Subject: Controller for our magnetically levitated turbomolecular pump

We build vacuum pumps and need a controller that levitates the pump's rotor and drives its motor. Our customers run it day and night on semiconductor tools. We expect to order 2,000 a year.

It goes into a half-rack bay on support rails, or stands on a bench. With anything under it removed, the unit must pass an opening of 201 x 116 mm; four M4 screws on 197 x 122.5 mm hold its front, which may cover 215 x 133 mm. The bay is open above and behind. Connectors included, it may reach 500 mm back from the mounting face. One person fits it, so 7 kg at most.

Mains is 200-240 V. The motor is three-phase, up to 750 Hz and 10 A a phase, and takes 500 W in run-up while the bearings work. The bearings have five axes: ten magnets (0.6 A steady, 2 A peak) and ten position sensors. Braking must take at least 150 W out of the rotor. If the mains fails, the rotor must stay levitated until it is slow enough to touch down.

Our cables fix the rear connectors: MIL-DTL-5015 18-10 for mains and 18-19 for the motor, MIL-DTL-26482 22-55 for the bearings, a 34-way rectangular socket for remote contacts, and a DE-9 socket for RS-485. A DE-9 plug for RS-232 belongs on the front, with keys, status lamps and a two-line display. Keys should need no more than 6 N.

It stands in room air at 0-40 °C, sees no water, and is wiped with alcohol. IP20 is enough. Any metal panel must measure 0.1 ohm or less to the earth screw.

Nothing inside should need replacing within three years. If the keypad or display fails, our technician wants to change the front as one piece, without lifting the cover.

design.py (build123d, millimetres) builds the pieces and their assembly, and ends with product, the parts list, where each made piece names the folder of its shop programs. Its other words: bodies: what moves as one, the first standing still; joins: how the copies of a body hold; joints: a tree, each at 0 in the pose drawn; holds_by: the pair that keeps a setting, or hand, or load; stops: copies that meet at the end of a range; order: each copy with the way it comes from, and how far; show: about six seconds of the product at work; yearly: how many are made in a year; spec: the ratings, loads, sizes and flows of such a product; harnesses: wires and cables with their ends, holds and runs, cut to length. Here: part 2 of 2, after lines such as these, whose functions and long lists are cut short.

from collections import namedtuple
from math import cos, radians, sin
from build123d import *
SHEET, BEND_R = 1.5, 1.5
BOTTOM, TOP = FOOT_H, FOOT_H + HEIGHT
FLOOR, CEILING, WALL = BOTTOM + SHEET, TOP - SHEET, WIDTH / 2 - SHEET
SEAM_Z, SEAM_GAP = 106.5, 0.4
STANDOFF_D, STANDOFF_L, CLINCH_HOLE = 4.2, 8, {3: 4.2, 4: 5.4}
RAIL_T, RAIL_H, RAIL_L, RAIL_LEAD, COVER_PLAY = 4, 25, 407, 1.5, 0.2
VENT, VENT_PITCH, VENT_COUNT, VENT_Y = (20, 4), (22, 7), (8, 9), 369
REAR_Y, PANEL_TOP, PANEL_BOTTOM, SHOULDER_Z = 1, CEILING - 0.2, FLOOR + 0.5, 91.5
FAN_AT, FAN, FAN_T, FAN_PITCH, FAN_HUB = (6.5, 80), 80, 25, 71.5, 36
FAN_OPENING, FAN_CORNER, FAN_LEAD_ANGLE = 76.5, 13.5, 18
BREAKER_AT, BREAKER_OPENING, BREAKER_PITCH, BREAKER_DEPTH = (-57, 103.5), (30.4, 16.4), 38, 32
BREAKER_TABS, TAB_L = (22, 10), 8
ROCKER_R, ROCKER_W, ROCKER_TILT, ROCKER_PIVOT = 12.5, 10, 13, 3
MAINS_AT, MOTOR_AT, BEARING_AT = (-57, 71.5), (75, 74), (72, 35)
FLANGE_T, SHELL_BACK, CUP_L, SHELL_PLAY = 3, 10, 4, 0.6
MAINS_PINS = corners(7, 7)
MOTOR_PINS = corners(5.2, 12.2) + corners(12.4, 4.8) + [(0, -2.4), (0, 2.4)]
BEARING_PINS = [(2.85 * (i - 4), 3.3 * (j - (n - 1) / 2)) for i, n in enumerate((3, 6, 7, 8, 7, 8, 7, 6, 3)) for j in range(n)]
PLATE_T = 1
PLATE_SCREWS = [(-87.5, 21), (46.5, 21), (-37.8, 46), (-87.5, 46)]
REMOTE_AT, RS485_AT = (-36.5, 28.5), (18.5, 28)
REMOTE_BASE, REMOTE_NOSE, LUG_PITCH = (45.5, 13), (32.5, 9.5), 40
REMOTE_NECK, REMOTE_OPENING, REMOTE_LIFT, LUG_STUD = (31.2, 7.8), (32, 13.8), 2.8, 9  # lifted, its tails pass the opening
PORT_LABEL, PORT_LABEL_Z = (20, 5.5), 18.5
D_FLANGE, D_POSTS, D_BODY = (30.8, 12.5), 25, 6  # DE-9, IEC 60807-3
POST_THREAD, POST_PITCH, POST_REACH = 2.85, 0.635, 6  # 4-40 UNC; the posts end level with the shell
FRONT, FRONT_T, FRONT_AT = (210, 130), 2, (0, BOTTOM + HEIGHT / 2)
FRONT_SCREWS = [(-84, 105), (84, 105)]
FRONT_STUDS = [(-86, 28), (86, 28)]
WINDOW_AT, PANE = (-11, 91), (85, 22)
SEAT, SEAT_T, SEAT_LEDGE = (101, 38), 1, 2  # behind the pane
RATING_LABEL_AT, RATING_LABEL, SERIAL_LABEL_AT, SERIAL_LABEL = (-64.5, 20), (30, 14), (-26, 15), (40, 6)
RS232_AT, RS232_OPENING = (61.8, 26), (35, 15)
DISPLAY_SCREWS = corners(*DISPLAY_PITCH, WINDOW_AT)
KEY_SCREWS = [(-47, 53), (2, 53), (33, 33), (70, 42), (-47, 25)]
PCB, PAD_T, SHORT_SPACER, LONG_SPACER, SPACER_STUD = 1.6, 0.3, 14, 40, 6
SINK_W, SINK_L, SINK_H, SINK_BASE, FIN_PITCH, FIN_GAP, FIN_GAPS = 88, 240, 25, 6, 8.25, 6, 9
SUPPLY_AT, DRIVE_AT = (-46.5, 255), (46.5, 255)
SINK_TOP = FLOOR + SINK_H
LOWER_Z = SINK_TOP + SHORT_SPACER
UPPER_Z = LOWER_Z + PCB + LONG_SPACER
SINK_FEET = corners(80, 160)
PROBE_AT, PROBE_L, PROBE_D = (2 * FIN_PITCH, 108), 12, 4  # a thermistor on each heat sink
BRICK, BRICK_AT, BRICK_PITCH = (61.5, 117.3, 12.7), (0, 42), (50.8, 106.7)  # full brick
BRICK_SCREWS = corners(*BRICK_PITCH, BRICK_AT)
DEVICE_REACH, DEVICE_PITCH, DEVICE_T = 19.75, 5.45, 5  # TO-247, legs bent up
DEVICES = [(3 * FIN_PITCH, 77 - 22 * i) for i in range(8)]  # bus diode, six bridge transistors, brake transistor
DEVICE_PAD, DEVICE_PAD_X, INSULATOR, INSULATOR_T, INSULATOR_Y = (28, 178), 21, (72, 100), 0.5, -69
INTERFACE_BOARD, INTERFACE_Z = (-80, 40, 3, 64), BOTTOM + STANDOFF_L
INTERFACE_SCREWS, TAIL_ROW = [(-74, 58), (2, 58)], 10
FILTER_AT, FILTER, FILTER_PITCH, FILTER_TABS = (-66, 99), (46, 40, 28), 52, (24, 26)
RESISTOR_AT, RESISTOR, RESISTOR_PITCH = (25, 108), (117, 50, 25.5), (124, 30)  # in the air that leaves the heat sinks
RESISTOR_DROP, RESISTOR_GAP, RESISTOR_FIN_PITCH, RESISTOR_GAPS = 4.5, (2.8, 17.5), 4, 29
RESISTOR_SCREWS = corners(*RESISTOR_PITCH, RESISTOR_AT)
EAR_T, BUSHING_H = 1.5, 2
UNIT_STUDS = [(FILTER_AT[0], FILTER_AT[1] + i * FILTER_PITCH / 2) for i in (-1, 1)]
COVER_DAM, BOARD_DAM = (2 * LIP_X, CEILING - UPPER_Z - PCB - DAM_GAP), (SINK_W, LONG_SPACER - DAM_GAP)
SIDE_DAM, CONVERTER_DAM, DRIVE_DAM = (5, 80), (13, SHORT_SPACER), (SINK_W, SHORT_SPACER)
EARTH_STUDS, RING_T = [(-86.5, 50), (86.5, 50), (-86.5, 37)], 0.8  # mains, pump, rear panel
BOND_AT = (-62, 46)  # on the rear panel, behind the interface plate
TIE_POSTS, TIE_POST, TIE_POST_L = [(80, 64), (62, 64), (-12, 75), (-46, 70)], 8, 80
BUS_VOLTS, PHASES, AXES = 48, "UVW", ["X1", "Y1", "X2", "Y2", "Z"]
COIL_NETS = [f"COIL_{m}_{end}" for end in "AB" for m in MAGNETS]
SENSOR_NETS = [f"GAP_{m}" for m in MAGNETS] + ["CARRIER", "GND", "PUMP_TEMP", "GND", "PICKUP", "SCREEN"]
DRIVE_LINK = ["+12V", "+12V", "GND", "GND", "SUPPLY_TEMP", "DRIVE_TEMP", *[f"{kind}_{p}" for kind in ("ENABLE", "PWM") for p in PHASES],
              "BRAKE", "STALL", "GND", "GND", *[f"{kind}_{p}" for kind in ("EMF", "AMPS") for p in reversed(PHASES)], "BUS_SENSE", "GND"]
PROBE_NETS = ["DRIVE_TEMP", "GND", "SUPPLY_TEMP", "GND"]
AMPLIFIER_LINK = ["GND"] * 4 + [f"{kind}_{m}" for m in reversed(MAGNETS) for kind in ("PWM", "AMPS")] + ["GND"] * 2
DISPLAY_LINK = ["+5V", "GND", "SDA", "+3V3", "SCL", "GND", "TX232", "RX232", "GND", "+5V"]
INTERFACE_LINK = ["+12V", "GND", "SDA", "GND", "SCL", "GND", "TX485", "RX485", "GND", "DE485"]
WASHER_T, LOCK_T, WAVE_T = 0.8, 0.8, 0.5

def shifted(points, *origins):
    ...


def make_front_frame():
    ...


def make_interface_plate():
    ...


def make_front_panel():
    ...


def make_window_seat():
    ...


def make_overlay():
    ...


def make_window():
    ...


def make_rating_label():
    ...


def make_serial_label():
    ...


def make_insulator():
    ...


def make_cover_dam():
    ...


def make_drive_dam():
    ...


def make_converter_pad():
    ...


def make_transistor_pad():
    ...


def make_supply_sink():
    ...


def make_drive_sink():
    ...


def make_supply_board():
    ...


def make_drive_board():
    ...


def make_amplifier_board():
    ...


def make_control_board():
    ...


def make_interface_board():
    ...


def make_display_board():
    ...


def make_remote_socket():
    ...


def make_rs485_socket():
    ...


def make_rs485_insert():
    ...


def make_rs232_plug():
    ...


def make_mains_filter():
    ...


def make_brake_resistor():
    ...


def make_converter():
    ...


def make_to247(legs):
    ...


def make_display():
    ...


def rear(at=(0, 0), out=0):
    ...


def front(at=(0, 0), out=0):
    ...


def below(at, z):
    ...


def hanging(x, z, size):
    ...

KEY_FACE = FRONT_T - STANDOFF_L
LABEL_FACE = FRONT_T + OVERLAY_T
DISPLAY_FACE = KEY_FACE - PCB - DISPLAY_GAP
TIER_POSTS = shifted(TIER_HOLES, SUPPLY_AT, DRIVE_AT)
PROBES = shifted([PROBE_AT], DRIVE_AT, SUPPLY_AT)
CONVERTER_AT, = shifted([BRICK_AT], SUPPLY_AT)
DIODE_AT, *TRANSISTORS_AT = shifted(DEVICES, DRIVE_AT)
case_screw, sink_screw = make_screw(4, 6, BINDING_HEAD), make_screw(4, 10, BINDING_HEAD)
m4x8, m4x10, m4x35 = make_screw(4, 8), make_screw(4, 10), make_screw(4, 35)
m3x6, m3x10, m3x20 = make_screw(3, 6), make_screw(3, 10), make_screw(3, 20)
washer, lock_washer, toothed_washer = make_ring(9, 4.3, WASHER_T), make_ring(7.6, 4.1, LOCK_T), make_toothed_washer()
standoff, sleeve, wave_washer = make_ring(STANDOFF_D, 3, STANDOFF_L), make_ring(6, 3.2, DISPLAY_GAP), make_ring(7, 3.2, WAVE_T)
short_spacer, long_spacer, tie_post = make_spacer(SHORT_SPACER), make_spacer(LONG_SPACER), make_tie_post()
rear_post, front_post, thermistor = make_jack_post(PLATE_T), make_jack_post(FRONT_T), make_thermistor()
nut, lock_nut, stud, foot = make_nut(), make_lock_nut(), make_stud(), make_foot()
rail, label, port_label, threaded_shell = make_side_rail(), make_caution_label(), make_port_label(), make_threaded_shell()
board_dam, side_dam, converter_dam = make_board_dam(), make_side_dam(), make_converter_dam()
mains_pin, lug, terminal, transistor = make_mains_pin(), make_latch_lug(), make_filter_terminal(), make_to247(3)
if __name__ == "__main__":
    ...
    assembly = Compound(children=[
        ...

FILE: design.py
        rear(BOND_AT) * Rot(X=180) * stud,  # Bond stud-1
        rear(BOND_AT, -SHEET) * Rot(X=180) * toothed_washer,  # Bond washer-1
        rear(BOND_AT, -SHEET - LOCK_T - RING_T) * Rot(X=180) * lock_washer,  # Bond lock washer-1
        rear(BOND_AT, -SHEET - 2 * LOCK_T - RING_T) * Rot(X=180) * nut,  # Bond nut-1

        rear() * make_interface_plate(),  # Interface plate-1
        *[rear(at, PLATE_T) * m3x6 for at in PLATE_SCREWS],  # Plate screw
        Pos(0, 0, INTERFACE_Z) * make_interface_board(),  # Interface board-1
        *[Pos(*at, INTERFACE_Z + PCB) * m3x6 for at in INTERFACE_SCREWS],  # Interface screw
        rear(REMOTE_AT) * make_remote_socket(),  # Remote socket-1
        *[rear(REMOTE_AT, PLATE_T + FLANGE_T) * Rot(Z=a) * Pos(LUG_PITCH / 2, 0) * lug for a in (0, 180)],  # Remote lug
        *[rear(REMOTE_AT) * Pos(i * LUG_PITCH / 2, 0) * Rot(X=180) * lock_nut for i in (1, -1)],  # Remote nut
        rear(RS485_AT) * make_rs485_socket(),  # RS485 socket-1
        rear(RS485_AT) * make_rs485_insert(),  # RS485 insert-1
        *[rear(RS485_AT, PLATE_T) * Pos(i * D_POSTS / 2, 0) * rear_post for i in (-1, 1)],  # Rear jack post
        *[rear((x, PORT_LABEL_Z), PLATE_T) * port_label for x, _ in (REMOTE_AT, RS485_AT)],  # Port label

        Pos(*FILTER_AT, FLOOR) * make_mains_filter(),  # Mains filter-1
        *[Pos(*FILTER_AT, FLOOR + FILTER[2]) * Pos(i * FILTER_TABS[0] / 2, 0) * terminal for i in (-1, 1)],  # Filter terminal
        *[Pos(*at, BOTTOM) * stud for at in UNIT_STUDS],  # Unit stud
        *[Pos(*at, FLOOR + EAR_T) * nut for at in UNIT_STUDS],  # Unit nut
        Pos(*SUPPLY_AT, SINK_TOP) * make_supply_sink(),  # Supply heat sink-1
        Pos(*DRIVE_AT, SINK_TOP) * make_drive_sink(),  # Drive heat sink-1
        *[below(at, BOTTOM) * sink_screw for at in shifted(SINK_FEET, SUPPLY_AT, DRIVE_AT)],  # Sink screw
        *[Pos(*at, SINK_TOP) * thermistor for at in PROBES],  # Thermistor
        *[Pos(*at, SINK_TOP + RING_T) * m3x6 for at in PROBES],  # Thermistor screw
        Pos(*SUPPLY_AT, SINK_TOP) * Pos(0, INSULATOR_Y) * make_insulator(),  # Insulator-1
        Pos(*CONVERTER_AT, SINK_TOP) * make_converter_pad(),  # Converter thermal pad-1
        Pos(*CONVERTER_AT, SINK_TOP + PAD_T) * make_converter(),  # Converter-1
        *[Pos(*at, SINK_TOP + PAD_T + BRICK[2]) * wave_washer for at in shifted(BRICK_SCREWS, SUPPLY_AT)],  # Converter washer
        *[Pos(*at, SINK_TOP + PAD_T + BRICK[2] + WAVE_T) * m3x20 for at in shifted(BRICK_SCREWS, SUPPLY_AT)],  # Converter screw
        Pos(*DRIVE_AT, SINK_TOP) * Pos(DEVICE_PAD_X, 0) * make_transistor_pad(),  # Transistor thermal pad-1
        Pos(*DIODE_AT, SINK_TOP + PAD_T) * make_to247(2),  # Bus diode-1
        *[Pos(*at, SINK_TOP + PAD_T) * transistor for at in TRANSISTORS_AT],  # Power transistor
        *[Pos(*at, SINK_TOP + PAD_T + DEVICE_T) * wave_washer for at in shifted(DEVICES, DRIVE_AT)],  # Transistor washer
        *[Pos(*at, SINK_TOP + PAD_T + DEVICE_T + WAVE_T) * m3x10 for at in shifted(DEVICES, DRIVE_AT)],  # Transistor screw
        Pos(*RESISTOR_AT, BOTTOM + STANDOFF_L) * make_brake_resistor(),  # Brake resistor-1
        *[Pos(*at, BOTTOM + STANDOFF_L + EAR_T) * wave_washer for at in RESISTOR_SCREWS],  # Resistor washer
        *[Pos(*at, BOTTOM + STANDOFF_L + EAR_T + WAVE_T) * m3x6 for at in RESISTOR_SCREWS],  # Resistor screw
        *[Pos(*at, SINK_TOP) * short_spacer for at in TIER_POSTS],  # Short spacer
        Pos(*SUPPLY_AT, LOWER_Z) * make_supply_board(),  # Supply board-1
        Pos(*DRIVE_AT, LOWER_Z) * make_drive_board(),  # Drive board-1
        *[Pos(*at, LOWER_Z + PCB) * long_spacer for at in TIER_POSTS],  # Long spacer
        Pos(*SUPPLY_AT, UPPER_Z) * make_amplifier_board(),  # Amplifier board-1
        Pos(*DRIVE_AT, UPPER_Z) * make_control_board(),  # Control board-1
        *[Pos(*at, UPPER_Z + PCB) * m3x6 for at in TIER_POSTS],  # Board screw
        *[hanging(at[0], UPPER_Z, BOARD_DAM) * board_dam for at in (SUPPLY_AT, DRIVE_AT)],  # Board air dam
        hanging(0, CEILING, COVER_DAM) * make_cover_dam(),  # Cover air dam-1
        *[hanging(i * (WALL - SIDE_DAM[0] / 2), SEAM_Z - RAIL_H / 2, SIDE_DAM) * side_dam for i in (-1, 1, 0)],  # Side air dam
        *[hanging(SUPPLY_AT[0] + i * (SINK_W - CONVERTER_DAM[0]) / 2, LOWER_Z, CONVERTER_DAM) * converter_dam for i in (-1, 1)],  # Converter air dam
        hanging(DRIVE_AT[0], LOWER_Z, DRIVE_DAM) * make_drive_dam(),  # Drive air dam-1

        front() * make_front_frame(),  # Front frame-1
        front() * make_front_panel(),  # Front panel-1
        front(out=FRONT_T) * make_overlay(),  # Overlay-1
        front(WINDOW_AT) * make_window(),  # Window-1
        front(WINDOW_AT, -SEAT_T) * make_window_seat(),  # Window seat-1
        front(RATING_LABEL_AT, LABEL_FACE) * make_rating_label(),  # Rating label-1
        front(SERIAL_LABEL_AT, LABEL_FACE) * make_serial_label(),  # Serial label-1
        *[front(at, FRONT_T) * washer for at in FRONT_SCREWS],  # Front washer
        *[front(at, FRONT_T + WASHER_T) * m4x8 for at in FRONT_SCREWS],  # Front screw
        *[front(at, FRONT_T) * Rot(X=180) * stud for at in FRONT_STUDS],  # Front stud
        *[front(at, -SHEET) * Rot(X=180) * nut for at in FRONT_STUDS],  # Front nut
        *[front(at, FRONT_T) * Rot(X=180) * standoff for at in DISPLAY_SCREWS + KEY_SCREWS],  # Front standoff
        front(out=KEY_FACE - PCB) * make_display_board(),  # Display board-1
        *[front(at, KEY_FACE - PCB) * Rot(X=180) * m3x6 for at in KEY_SCREWS],  # Keypad screw
        *[front(at, DISPLAY_FACE) * sleeve for at in DISPLAY_SCREWS],  # Display spacer
        front(WINDOW_AT, DISPLAY_FACE) * make_display(),  # Display-1
        *[front(at, DISPLAY_FACE - PCB) * Rot(X=180) * m3x10 for at in DISPLAY_SCREWS],  # Display screw
        front(RS232_AT) * make_rs232_plug(),  # RS232 plug-1
        *[front(RS232_AT, FRONT_T) * Pos(i * D_POSTS / 2, 0) * front_post for i in (-1, 1)],  # Front jack post
    ])


# ---------------------------------------------------------------- product
ALUMINIUM, STAINLESS = "aluminium 5052-H32", "stainless steel 304"
X, Y, Z, NX, NY, NZ = [1, 0, 0], [0, 1, 0], [0, 0, 1], [-1, 0, 0], [0, -1, 0], [0, 0, -1]


def made(material, finish, *names, **more):
    return {n: {"folder": n.lower().replace(" ", "_"), "material": material, "finish": finish, **more} for n in names}


def bought(what, finish, *names, **more):
    return {n: {"bought": what, "finish": finish, **more} for n in names}


def unit(what, *parts):
    """The parts of one bought unit, each as (name, finish, material, grams) and its threads."""
    return {n: {"bought": what, "finish": f, "material": m, "grams": g, "threads": t} for n, f, m, g, *t in parts}


def thread(male, d, pitch, start, end, x=0):
    return {"male": male, "d": d, "pitch": pitch, "from": [x, 0, start], "to": [x, 0, end]}


def copies(name, last, first=1):
    return [f"{name}-{n}" for n in range(first, last + 1)]


def put(names, way, travel=30):
    return {"put": [names] if isinstance(names, str) else names, "from": way, "travel": travel}


def both_sides(name, each):
    return [put(copies(name, each), NX), put(copies(name, 2 * each, each + 1), X)]


POST_NUTS = [thread(False, POST_THREAD, POST_PITCH, 0, -D_BODY, i * D_POSTS / 2) for i in (-1, 1)]
PIECES = {
    **made(ALUMINIUM, "aluminium", "Chassis", "Cover", "Air deflector"),
    **made("aluminium 6061-T6", "aluminium", "Side rail"),
    **made("aluminium 6063-T6", "aluminium", "Supply heat sink", "Drive heat sink"),
    **made(STAINLESS, "stainless steel", "Rear panel", "Interface plate", "Front frame", "Front panel", "Window seat"),
    **made("PC", "#8a9199 plastic", "Overlay"),  # hard-coated, self-adhesive film; its print leaves clear windows over the pane and the lamps
    **made("PET", "#f6f3e4 plastic", "Caution label", "Port label", "Rating label", "Serial label"),
    **made("acrylic", "#0b3038 plastic", "Window"),
    **made("PC V0", "black plastic", "Insulator"),
    **made("silicone", "grey rubber", "Converter thermal pad", "Transistor thermal pad"),  # ceramic-filled, on glass cloth
    **made("foam", "black rubber", "Cover air dam", "Board air dam", "Side air dam",
           "Converter air dam", "Drive air dam"),  # flame-retardant, closed-cell
    **made("FR4", "green plastic", "Supply board", "Drive board", "Amplifier board", "Control board", "Interface board", "Display board"),
    **unit("fan 80 x 25, 24 V 4.3 W with stall signal", ("Fan frame", "black plastic", "PBT-GF30 V0", 60),
           ("Fan rotor", "black plastic", "PBT-GF30 V0", 25), ("Fan cap", "#c4c5c8 plastic", "PET", 0.3)),  # the cap is the film over the bearing
    **unit("wire finger guard for an 80 mm fan, holes on 71.5", ("Finger guard", "chrome", "mild steel S235", 15)),
    **unit("rocker switch circuit breaker, two-pole, 250 V 6 A, slow",
           ("Breaker", "black plastic", "PBT-GF30 V0", 55, *[thread(False, 3, 0.5, -SHEET, -SHEET - 6, i * BREAKER_PITCH / 2) for i in (-1, 1)]),
           ("Rocker", "black plastic", "PA6 V0", 2)),
    **unit("mains inlet receptacle MS3102 18-10P, 250 V 23 A", ("Mains receptacle", "#26282a paint", "aluminium A380", 22),
           ("Mains insert", "black plastic", "bakelite", 10), ("Mains pin", "nickel", "brass C360", 0.5)),
    **unit("receptacle MS3102 18-19S, 13 A", ("Motor receptacle", "#4d5432 paint", "aluminium A380", 22),
           ("Motor insert", "#d9a98c plastic", "bakelite", 20)),
    **unit("receptacle MS3112 22-55S, 7.5 A", ("Levitation receptacle", "nickel", "aluminium A380", 25), ("Levitation insert", "black plastic", "bakelite", 30)),
    **unit("34-way rectangular connector socket, right-angle, flanged", ("Remote socket", "#1560bd plastic", "PBT-GF30 V0", 16)),
    **unit("latch lug with M3 stud, for the 34-way connector", ("Remote lug", "nickel", "brass C360", 1.5, thread(True, 3, 0.5, 0, -LUG_STUD))),
    **unit("D-sub DE-9 socket, right-angle", ("RS485 socket", "nickel", "steel DC01", 8, *POST_NUTS), ("RS485 insert", "white plastic", "PBT-GF30 V0", 1)),
    **unit("D-sub DE-9 plug, straight", ("RS232 plug", "nickel", "steel DC01", 7, *POST_NUTS)),
    **unit("mains filter 250 V 6 A with 6.3 tabs", ("Mains filter", "nickel", "steel DC01", 130), ("Filter terminal", "black plastic", "PBT-GF30 V0", 1.5)),
    **unit("finned metal-clad brake resistor 15 ohm, 250 W in forced air, with leads and thermal cut-out 180 C",
           ("Brake resistor", "aluminium", "aluminium 6063-T6", 210)),
    **unit("NTC thermistor 10k in an M3 ring lug, with leads", ("Thermistor", "nickel", "brass C260", 1)),
    **unit("AC-DC converter module, full brick, 85-264 V to 48 V 14.6 A", ("Converter", "black plastic", "PBT-GF30 V0", 190)),
    **unit("MOSFET IRFP4668, TO-247", ("Power transistor", "black plastic", "epoxy moulding compound", 6)),
    **unit("Schottky diode APT60S20B, 200 V 60 A, TO-247", ("Bus diode", "black plastic", "epoxy moulding compound", 6)),
    **unit("VFD display module 20 x 2, 5 V 0.7 W, TTL inputs (high from 2 V)", ("Display", "#10262a plastic", "glass", 45)),
    **unit("rubber foot 20 x 12 with steel washer", ("Foot", "black rubber", "rubber NBR", 5)),
    **bought("snap-in hole plug 22", "#2b2c30 plastic", "Blanking plug", material="PA6", grams=2, flexible=True),
    **bought("binding head screw M4x6, cross recess, JIS B 1111", "nickel", "Top screw", "Cover screw", "Rail screw", "Flange screw", "Frame screw",
             "Floor screw", material="cold-heading steel C10C", grams=1.4, threads=[thread(True, 4, 0.7, 0, -6)]),
    **unit("binding head screw M4x10, cross recess, JIS B 1111", ("Sink screw", "nickel", "cold-heading steel C10C", 1.7, thread(True, 4, 0.7, 0, -10))),
    **bought("ISO7045 M3x6", "nickel", "Breaker screw", "Resistor screw", "Plate screw", "Interface screw", "Board screw", "Keypad screw", "Thermistor screw"),
    **bought("ISO7045 M3x10", "nickel", "Receptacle screw", "Transistor screw", "Display screw"),
    **bought("ISO10511 M3", "zinc steel", "Receptacle nut", "Remote nut"),
    **bought("DIN137 M3", "zinc steel", "Transistor washer", "Resistor washer", "Converter washer"),
    **bought("ISO7045 M3x20", "nickel", "Converter screw"),
    **bought("ISO7045 M4x8", "nickel", "Earth screw", "Front screw"),
    **bought("ISO7045 M4x10", "nickel", "Foot screw"),
    **bought("ISO7045 M4x35", "nickel", "Fan screw"),
    **bought("ISO4032 M4", "nickel", "Fan nut", "Earth nut", "Bond nut", "Unit nut", "Deflector nut", "Front nut"),
    **bought("ISO7089 M4", "nickel", "Fan washer", "Front washer"),
    **bought("lock washer DIN 127 for M4", "nickel", "Lock washer", "Stud lock washer", "Bond lock washer", material="spring steel", grams=0.2),
    **bought("toothed washer DIN 6797 A for M4", "nickel", "Earth washer", "Stud washer", "Bond washer", material="spring steel", grams=0.2),
    **bought("CLINCH M4", "zinc steel", "Clinch nut"),
    **bought("CLINCH M3", "stainless steel", "Plate nut"),  # the hardened kind, for stainless sheet
    **bought("STUD M4x10", "stainless steel", "Earth stud", "Bond stud", "Unit stud", "Post stud", "Deflector stud", "Front stud"),  # hardened
    **bought("STANDOFF M3x8", "stainless steel", "Floor standoff", "Front standoff"),  # hardened
    **bought("solder-on spacer 6 x 3.2 x 4, tinned", "nickel", "Display spacer", material="brass C360", grams=0.7),
    **unit("insulating hexagon spacer M4 x 80, female",
           ("Tie post", "white plastic", "PA6-GF30 V0", 6, thread(False, 4, 0.7, TIE_POST_L, TIE_POST_L - 12))),
    **bought("hexagon jack post 4-40", "nickel", "Rear jack post", "Front jack post", material="brass C360", grams=1,
             threads=[thread(True, POST_THREAD, POST_PITCH, 0, -5)]),
    **unit(f"hexagon spacer M3 x {SHORT_SPACER}, male-female",
           ("Short spacer", "brass", "brass C360", 3, thread(True, 3, 0.5, 0, -SPACER_STUD), thread(False, 3, 0.5, SHORT_SPACER, SHORT_SPACER - 7))),
    **unit("hexagon spacer M3 x 40, male-female",
           ("Long spacer", "brass", "brass C360", 9, thread(True, 3, 0.5, 0, -SPACER_STUD), thread(False, 3, 0.5, LONG_SPACER, LONG_SPACER - 7))),
}

FLOOR_STUDS = copies("Floor standoff", 6) + copies("Earth stud", 3) + copies("Unit stud", 2) + copies("Post stud", 4) + ["Deflector stud-1"]
JOINS = [
    # self-clinching: the sheet flows into an undercut under a toothed head
    *[[c, "Chassis-1", "press"] for c in copies("Clinch nut", 4) + FLOOR_STUDS],
    *[[c, "Rear panel-1", "press"] for c in copies("Plate nut", 4) + ["Bond stud-1"]],
    *[[c, "Front panel-1", "press"] for c in copies("Front standoff", 9) + copies("Front stud", 2)],
    ["Window seat-1", "Front panel-1", "weld"],  # six spot welds, under the overlay
    *[[c, "Cover-1", "glue"] for c in copies("Caution label", 5)],
    *[[c, "Interface plate-1", "glue"] for c in copies("Port label", 2)],
    ["Rating label-1", "Overlay-1", "glue"], ["Serial label-1", "Overlay-1", "glue"],
    # the overlay is free of adhesive over 17 mm at each key, which a finger bends 0.25 with its switch
    ["Overlay-1", "Front panel-1", "glue"], ["Window-1", "Overlay-1", "glue"], ["Insulator-1", "Supply heat sink-1", "glue"],
    ["Cover air dam-1", "Cover-1", "glue"], ["Board air dam-1", "Amplifier board-1", "glue"], ["Board air dam-2", "Control board-1", "glue"],
    *[[c, "Chassis-1", "glue"] for c in copies("Side air dam", 2)], ["Drive air dam-1", "Drive heat sink-1", "glue"],
    *[[c, "Supply heat sink-1", "glue"] for c in ["Side air dam-3"] + copies("Converter air dam", 2)],
    ["Blanking plug-1", "Rear panel-1", "snap"],
    *[[c, "Drive board-1", "solder"] for c in ["Bus diode-1"] + copies("Power transistor", 7)],
    ["Converter-1", "Supply board-1", "solder"],
    ["Remote socket-1", "Interface board-1", "solder"], ["RS485 socket-1", "Interface board-1", "solder"],
    *[[c, "Display board-1", "solder"] for c in ["Display-1", "RS232 plug-1"] + copies("Display spacer", 4)],
]

ORDER = [
    {"group": "rear", "steps": [
        {"put": ["Rear panel-1"]}, put(copies("Plate nut", 4), Y), put("Bond stud-1", NY),
        put(["Fan frame-1", "Fan rotor-1", "Fan cap-1"], Y), put("Finger guard-1", NY), put(copies("Fan washer", 4), NY),
        put(copies("Lock washer", 4), NY), put(copies("Fan screw", 4), NY, 45), put(copies("Fan nut", 4), Y),
        put(["Breaker-1", "Rocker-1"], Y, 45), put(copies("Breaker screw", 2), NY),
        put(["Mains receptacle-1", "Mains insert-1", *copies("Mains pin", 4)], NY), put(["Motor receptacle-1", "Motor insert-1"], NY),
        put(["Levitation receptacle-1", "Levitation insert-1"], NY, 40), put(copies("Receptacle screw", 12), NY),
        put(copies("Receptacle nut", 12), Y, 45), put("Blanking plug-1", NY), put("Earth washer-1", NY), put("Earth screw-1", NY, 35),
        put("Bond washer-1", Y, 45), put("Bond lock washer-1", Y, 45), put("Bond nut-1", Y, 45)]},
    {"group": "interface", "steps": [  # the sockets are screwed to the plate first, and soldered last
        {"put": ["Interface plate-1"]}, put(copies("Port label", 2), NY), {"put": ["Remote socket-1"], "path": [[0, 0, REMOTE_LIFT], [0, -30, 0]]},
        put(copies("Remote lug", 2), NY), put(copies("Remote nut", 2), Y), put(["RS485 socket-1", "RS485 insert-1"], Y),
        put(copies("Rear jack post", 2), NY), put("Interface board-1", NZ)]},
    {"group": "display", "steps": [{"put": ["Display board-1"]}, put(copies("Display spacer", 4), NY), put("RS232 plug-1", Y), put("Display-1", NY)]},
    {"group": "front", "steps": [  # it goes in and comes out whole, by the frame's screws
        {"put": ["Front panel-1"]}, put("Window seat-1", NY), put(copies("Front standoff", 9) + copies("Front stud", 2), Y),
        put("Window-1", Y), put("Overlay-1", Y), put(["Rating label-1", "Serial label-1"], Y),
        put("@display", NY), put(copies("Front jack post", 2), Y), put(copies("Keypad screw", 5) + copies("Display screw", 4), NY),
        put("Front frame-1", NY, 40), put(copies("Front washer", 2), Y), put(copies("Front screw", 2), Y), put(copies("Front nut", 2), NY)]},
    {"group": "supply", "steps": [  # here and in the drive, the power parts are screwed down through the board, then soldered
        {"put": ["Supply heat sink-1"]}, put(copies("Short spacer", 6), Z), put("Thermistor-2", Z), put("Thermistor screw-2", Z),
        put(["Insulator-1", "Converter thermal pad-1"], Z), put("Converter-1", Z), put(copies("Converter air dam", 2), Z), put("Supply board-1", Z),
        put(copies("Long spacer", 6), Z, 50), put(copies("Converter washer", 4), Z, 60), put(copies("Converter screw", 4), Z, 70), put("Side air dam-3", X)]},
    {"group": "drive", "steps": [
        {"put": ["Drive heat sink-1"]}, put(copies("Short spacer", 12, 7), Z), put("Thermistor-1", Z), put("Thermistor screw-1", Z),
        put("Transistor thermal pad-1", Z), put(["Bus diode-1", *copies("Power transistor", 7)], Z), put("Drive air dam-1", Z), put("Drive board-1", Z),
        put(copies("Long spacer", 12, 7), Z, 50), put(copies("Transistor washer", 8), Z, 60), put(copies("Transistor screw", 8), Z, 70)]},
    {"group": "amplifier", "steps": [{"put": ["Amplifier board-1"]}, put("Board air dam-1", NZ)]},
    {"group": "control", "steps": [{"put": ["Control board-1"]}, put("Board air dam-2", NZ)]},
    {"group": "cover", "steps": [{"put": ["Cover-1"]}, put("Cover air dam-1", NZ)]},
    {"put": ["Chassis-1"]}, put(copies("Clinch nut", 4), Z, 100), put(FLOOR_STUDS, NZ),
    put(copies("Foot", 4), NZ), put(copies("Foot screw", 4), NZ),
    put(["Mains filter-1", *copies("Filter terminal", 2)], Z, 100), put(copies("Unit nut", 2), Z, 100),
    put("Air deflector-1", Z, 100), put("Deflector nut-1", Z, 100),
    put("Brake resistor-1", Z, 100), put(copies("Resistor washer", 4), Z, 100), put(copies("Resistor screw", 4), Z, 100),
    put(copies("Side air dam", 2), Z, 100), put(copies("Side rail", 2), Z), *both_sides("Rail screw", 4),
    put("@rear", NY, 60), *both_sides("Flange screw", 1), put("Floor screw-1", NZ),
    put(copies("Stud washer", 3), Z, 110), put(copies("Stud lock washer", 3), Z, 110), put(copies("Earth nut", 3), Z, 110),
    put("@interface", NY, 90), put(copies("Plate screw", 4), NY), put(copies("Interface screw", 2), Z, 110), put(copies("Tie post", 4), Z, 110),
    put("@front", Y), *both_sides("Frame screw", 2),
    put("@supply", Z, 125), put("@drive", Z, 125), put(copies("Sink screw", 8), NZ),
    put("@amplifier", Z, 75), put("@control", Z, 75), put(copies("Board screw", 12), Z, 45),
    put("@cover", Z, 40), put(copies("Top screw", 3), Z), *both_sides("Cover screw", 4), put(copies("Caution label", 5), Z),
]


# ---------------------------------------------------------------- wiring
def socket(name, ref, **more):
    return {"board": f"{name} board-1", "ref": ref, **more}


def loose_ends(on, by, out, pins):
    """Single wires that end at the points of `pins`."""
    return {"on": on, "by": by, "out": out, "at": [sum(c) / len(pins) for c in zip(*pins)], "pins": dict(enumerate(pins, 1))}


def cups(name, at, pins):
    ends = [[x, REAR_Y + SHELL_BACK + CUP_L, z] for x, z in shifted(pins, at)]
    return {**loose_ends(f"{name} insert-1", "solder", Y, ends), "after": "Receptacle nut-1"}


def breaker_tabs(side):
    x, y = BREAKER_AT[0] + side * BREAKER_TABS[0] / 2, REAR_Y + SHEET + BREAKER_DEPTH + TAB_L / 2
    return loose_ends("Breaker-1", "spade 6.3", Y, [[x, y, BREAKER_AT[1] + i * BREAKER_TABS[1] / 2] for i in (-1, 1)])


def filter_tabs(side):
    x, z = FILTER_AT[0] + side * FILTER_TABS[0] / 2, FLOOR + FILTER[2] + BUSHING_H + TAB_L / 2
    return loose_ends(f"Filter terminal-{1 if side < 0 else 2}", "spade 6.3", Z, [[x, FILTER_AT[1] + i * FILTER_TABS[1] / 2, z] for i in (-1, 1)])


def earth_ring(n, out=Y):
    return {"on": f"Earth stud-{n}", "by": "ring M4", "at": [*EARTH_STUDS[n - 1], FLOOR + LOCK_T], "out": out, "row": Z}


def probe_leads(n):
    x, y = PROBES[n - 1]
    return loose_ends(f"Thermistor-{n}", "lead", Y, [[x + i * PROBE_D / 5, y + PROBE_L, SINK_TOP + PROBE_D / 2] for i in (-1, 1)])


def tie(post, side, bundle, z, along):
    """A cable tie round a bundle of that diameter, which lies on one side of a tie post."""
    at = [c + s * (TIE_POST + bundle + 0.4) / 2 for c, s in zip(TIE_POSTS[post - 1], side)]
    return {"tie": f"Tie post-{post}", "at": [*at, z], "along": along, "after": "Board screw-1"}


def loom(name, after, a, b, way, wires, **cover):
    """Wires (net, size and colour, amps), pin to like pin; `way` has the free lengths, the points that they are led through and their ties."""
    via = [f"t{n}" if isinstance(step, dict) else step for n, step in enumerate(way)]
    return {"name": name, "after": after, "ends": {"a": a, "b": b}, "runs": [{"via": ["a", *via, "b"], **cover}],
            "holds": {key: step for key, step in zip(via, way) if isinstance(step, dict)},
            "wires": [[net, f"a.{n}", f"b.{n}", *rest] for n, (net, *rest) in enumerate(wires, 1)]}


def ribbon(name, nets, a, b, way):
    return {"name": name, "after": "Board screw-1", "ends": {"a": a, "b": b}, "runs": [["a", *way, "b"]],
            "cables": [{"kind": f"ribbon {len(nets)}-way", "from": "a", "to": "b",
                        "cores": [[net, str(n), str(n), "grey", 0.3 if net[0] == "+" else 0.05] for n, net in enumerate(nets, 1)]}]}


MAINS_PAIR, EARTH_WIRE = [("L", "AWG18 brown 600 V", 4), ("N", "AWG18 blue 600 V", 4)], [("PE", "AWG16 green-yellow")]
FAN_CHANNEL = rear(FAN_AT, -SHEET - 1.5) * Rot(Z=FAN_LEAD_ANGLE)
FAN_LEADS = [list((FAN_CHANNEL * Pos(8, 13 + 1.5 * i)).position) for i in (0, 1, -1)]
HARNESSES = [
    loom("Mains inlet", "Sink screw-1", cups("Mains", MAINS_AT, MAINS_PINS[2:]), breaker_tabs(1),
         [66, [-55, 55, 72], tie(4, NX, 6.4, 86, Z), 31], MAINS_PAIR, cover="sleeve"),
    loom("Switched mains", "Sink screw-1", breaker_tabs(-1), filter_tabs(-1), [85, [-74, 88, 96]], MAINS_PAIR, cover="sleeve"),
    loom("Filtered mains", "Sink screw-1", filter_tabs(1), socket("Supply", "J1"), [60, [-56, 104, 78], [-62, 116, 72], [-64, 122, 62]],
         MAINS_PAIR, cover="sleeve"),
    loom("Mains earth", "Stud washer-1", cups("Mains", MAINS_AT, MAINS_PINS[:1]), earth_ring(1),
         [72, tie(4, NX, 2.9, 50, NZ), 68, [-64, 73, 33], [-83, 73, 23]], EARTH_WIRE),
    loom("Pump earth", "Stud washer-1", cups("Motor", MOTOR_AT, MOTOR_PINS[1:2]), earth_ring(2),
         [58, tie(1, X, 2.9, 46, [0, 0.6, -0.8]), 44, [87, 72, 26]], EARTH_WIRE),

    loom("Panel earth", "Stud washer-1",
         {"on": "Bond stud-1", "by": "ring M4", "at": list(rear(BOND_AT, -SHEET - LOCK_T).position), "out": NX, "row": Y, "after": "Bond washer-1"},
         earth_ring(3, NY), [47, [-83, 12, 42], [-86, 17, 26]], EARTH_WIRE),
    {**loom("DC link", "Sink screw-1", socket("Supply", "J2"), socket("Drive", "J1"), [46, [0, 395, 59]], []),
     "wires": [["+48V_IN", "a.1", "b.2", "AWG14 red", 14.6], ["GND", "a.2", "b.1", "AWG14 black", 14.6]]},
    loom("Motor", "Sink screw-1", cups("Motor", MOTOR_AT, [MOTOR_PINS[i] for i in (7, 9, 6)]), socket("Drive", "J3"), [52, tie(1, X, 6, 76, Y), 76],
         [(f"MOTOR_{p}", f"AWG16 {colour}", 11) for p, colour in zip(reversed(PHASES), ("black", "white", "red"))], cover="twisted"),
    loom("Brake", "Sink screw-1",
         loose_ends("Brake resistor-1", "lead", Z, [[x, RESISTOR_AT[1], BOTTOM + STANDOFF_L - RESISTOR_DROP + RESISTOR[2]] for x in (53.5, 58.5)]),
         socket("Drive", "J4"), [35], [(net, "AWG18 white silicone", 3.6) for net in ("+48V", "DUMP")]),
    {"name": "Thermistors", "after": "Sink screw-1", "ends": {"plug": socket("Drive", "J7"), "drive": probe_leads(1), "supply": probe_leads(2)},
     "runs": [["plug", 50, [50, 391, 49], "drive"], ["plug", 90, [26, 390, 47], [-15, 390, 41], "supply"]],
     "wires": [[net, f"plug.{n}", lead, "AWG26 black PTFE", 0.001]
               for n, (net, lead) in enumerate(zip(PROBE_NETS, ("drive.1", "drive.2", "supply.1", "supply.2")), 1)]},
    loom("Fan", "Sink screw-1", loose_ends("Fan frame-1", "lead", list(FAN_CHANNEL.x_axis.direction), FAN_LEADS), socket("Drive", "J5"),
         [100, [40, 4, 104.5], [46, 10, 106.5], [47, 30, 106], tie(2, NX, 2, 88, [0, 0.9, -0.4]), 78, [42, 118, 60]],
         [("+24V", "AWG26 red", 0.18), ("GND", "AWG26 black", 0.18), ("STALL", "AWG26 yellow")], dressed=True),
    loom("Amplifier supply", "Board screw-1", socket("Drive", "J6"), socket("Amplifier", "J1"), [85, [-2, 108, 78]],
         [("+48V_KEEP", "AWG18 red", 2), ("GND", "AWG18 black", 2)], cover="twisted"),
    loom("Magnets", "Board screw-1", cups("Levitation", BEARING_AT, BEARING_PINS[:len(COIL_NETS)]), socket("Amplifier", "J3"),
         [55, tie(2, NX, 8.1, 50, [-0.3, 0.8, 0.5]), 87, [24, 86, 66], tie(3, Y, 9.4, 86, [-0.85, 0, 0.5]), 84, [-55, 95, 101]],
         [(net, "AWG24 orange", 0.6) for net in COIL_NETS], cover="braid"),
    {**loom("Sensors", "Board screw-1", cups("Levitation", BEARING_AT, BEARING_PINS[-len(SENSOR_NETS):]), socket("Control", "J5"),
            [53, tie(2, X, 6.9, 50, [-0.2, 0.82, 0.53]), 89], []),
     "cables": [{"kind": "16x0.14 screened cable", "d": 6.9, "from": "a", "to": "b",  # the screen's drain wire as the last core
                 "cores": [[net, str(n), str(n), "white", 0.05] for n, net in enumerate(SENSOR_NETS, 1)]}]},
    ribbon("Drive ribbon", DRIVE_LINK, socket("Drive", "J2", exit=Y, after="Sink screw-1"), socket("Control", "J1", exit=Y), [65, [64.5, 390, 87]]),
    ribbon("Amplifier ribbon", AMPLIFIER_LINK, socket("Amplifier", "J2", exit=X), socket("Control", "J2", exit=NX), [37, [11, 225, 113]]),
    ribbon("Display ribbon", DISPLAY_LINK, socket("Display", "J1", exit=Z), socket("Control", "J3", exit=Y), [70, [28.5, 394, 96]]),
    ribbon("Interface ribbon", INTERFACE_LINK, socket("Interface", "J1", exit=Y), socket("Control", "J4", exit=NY),
           [140, [22.5, 64, 50], [22.5, 72, 88], [22.5, 100, 107]]),
]

product = {
    "name": "Turbomolecular pump controller, half rack",
    "yearly": 2000,
    "pieces": PIECES,
    "bodies": {"case": ["Chassis-1"], "rocker": ["Rocker-1"], "impeller": ["Fan rotor-1"]},
    "joins": JOINS,
    "joints": [
        {"name": "power", "type": "hinge", "on": "case", "moves": "rocker", "at": list(rear(BREAKER_AT, -ROCKER_PIVOT).position), "axis": Z,
         "range": [0, 2 * ROCKER_TILT], "holds_by": ["Breaker-1", "Rocker-1"]},
        {"name": "fan", "type": "hinge", "on": "case", "moves": "impeller", "at": list(rear(FAN_AT, -FAN_T / 2).position), "axis": Y}],
    "stops": [{"joint": "power", "at": a, "between": ["Rocker-1", "Breaker-1"]} for a in (0, 2 * ROCKER_TILT)],
    "order": ORDER,
    "harnesses": HARNESSES,
    "show": [{"move": {"power": 2 * ROCKER_TILT}, "seconds": 0.8}, {"light": True, "seconds": 0.7},
             {"move": {"fan": 2160}, "seconds": 4.5, "steady": True}],
    "spec": {"size": [FRONT[0], None, FRONT_AT[1] + FRONT[1] / 2], "volts": 230, "watts": 770, "ip": 20, "range_c": [0, 40],
             "grams": 5300,
             "mates": [["Mains receptacle-1", "MIL-DTL-5015 18-10"], ["Motor receptacle-1", "MIL-DTL-5015 18-19"],
                       ["Levitation receptacle-1", "MIL-DTL-26482 22-55"], ["Remote socket-1", "34-way rectangular socket"],
                       ["RS485 socket-1", "DE-9 socket"], ["RS232 plug-1", "DE-9 plug"], ["Rear panel-1", "M4"], ["Front panel-1", "half-rack bay, opening 201 x 116"]],
             "flows": [{"of": "air", "bar": 0, "in": [VENT_PITCH[0] / 2, VENT_Y, CEILING - 1], "out": [FAN_AT[0], REAR_Y + 1, FAN_AT[1] + 28]}]},
}
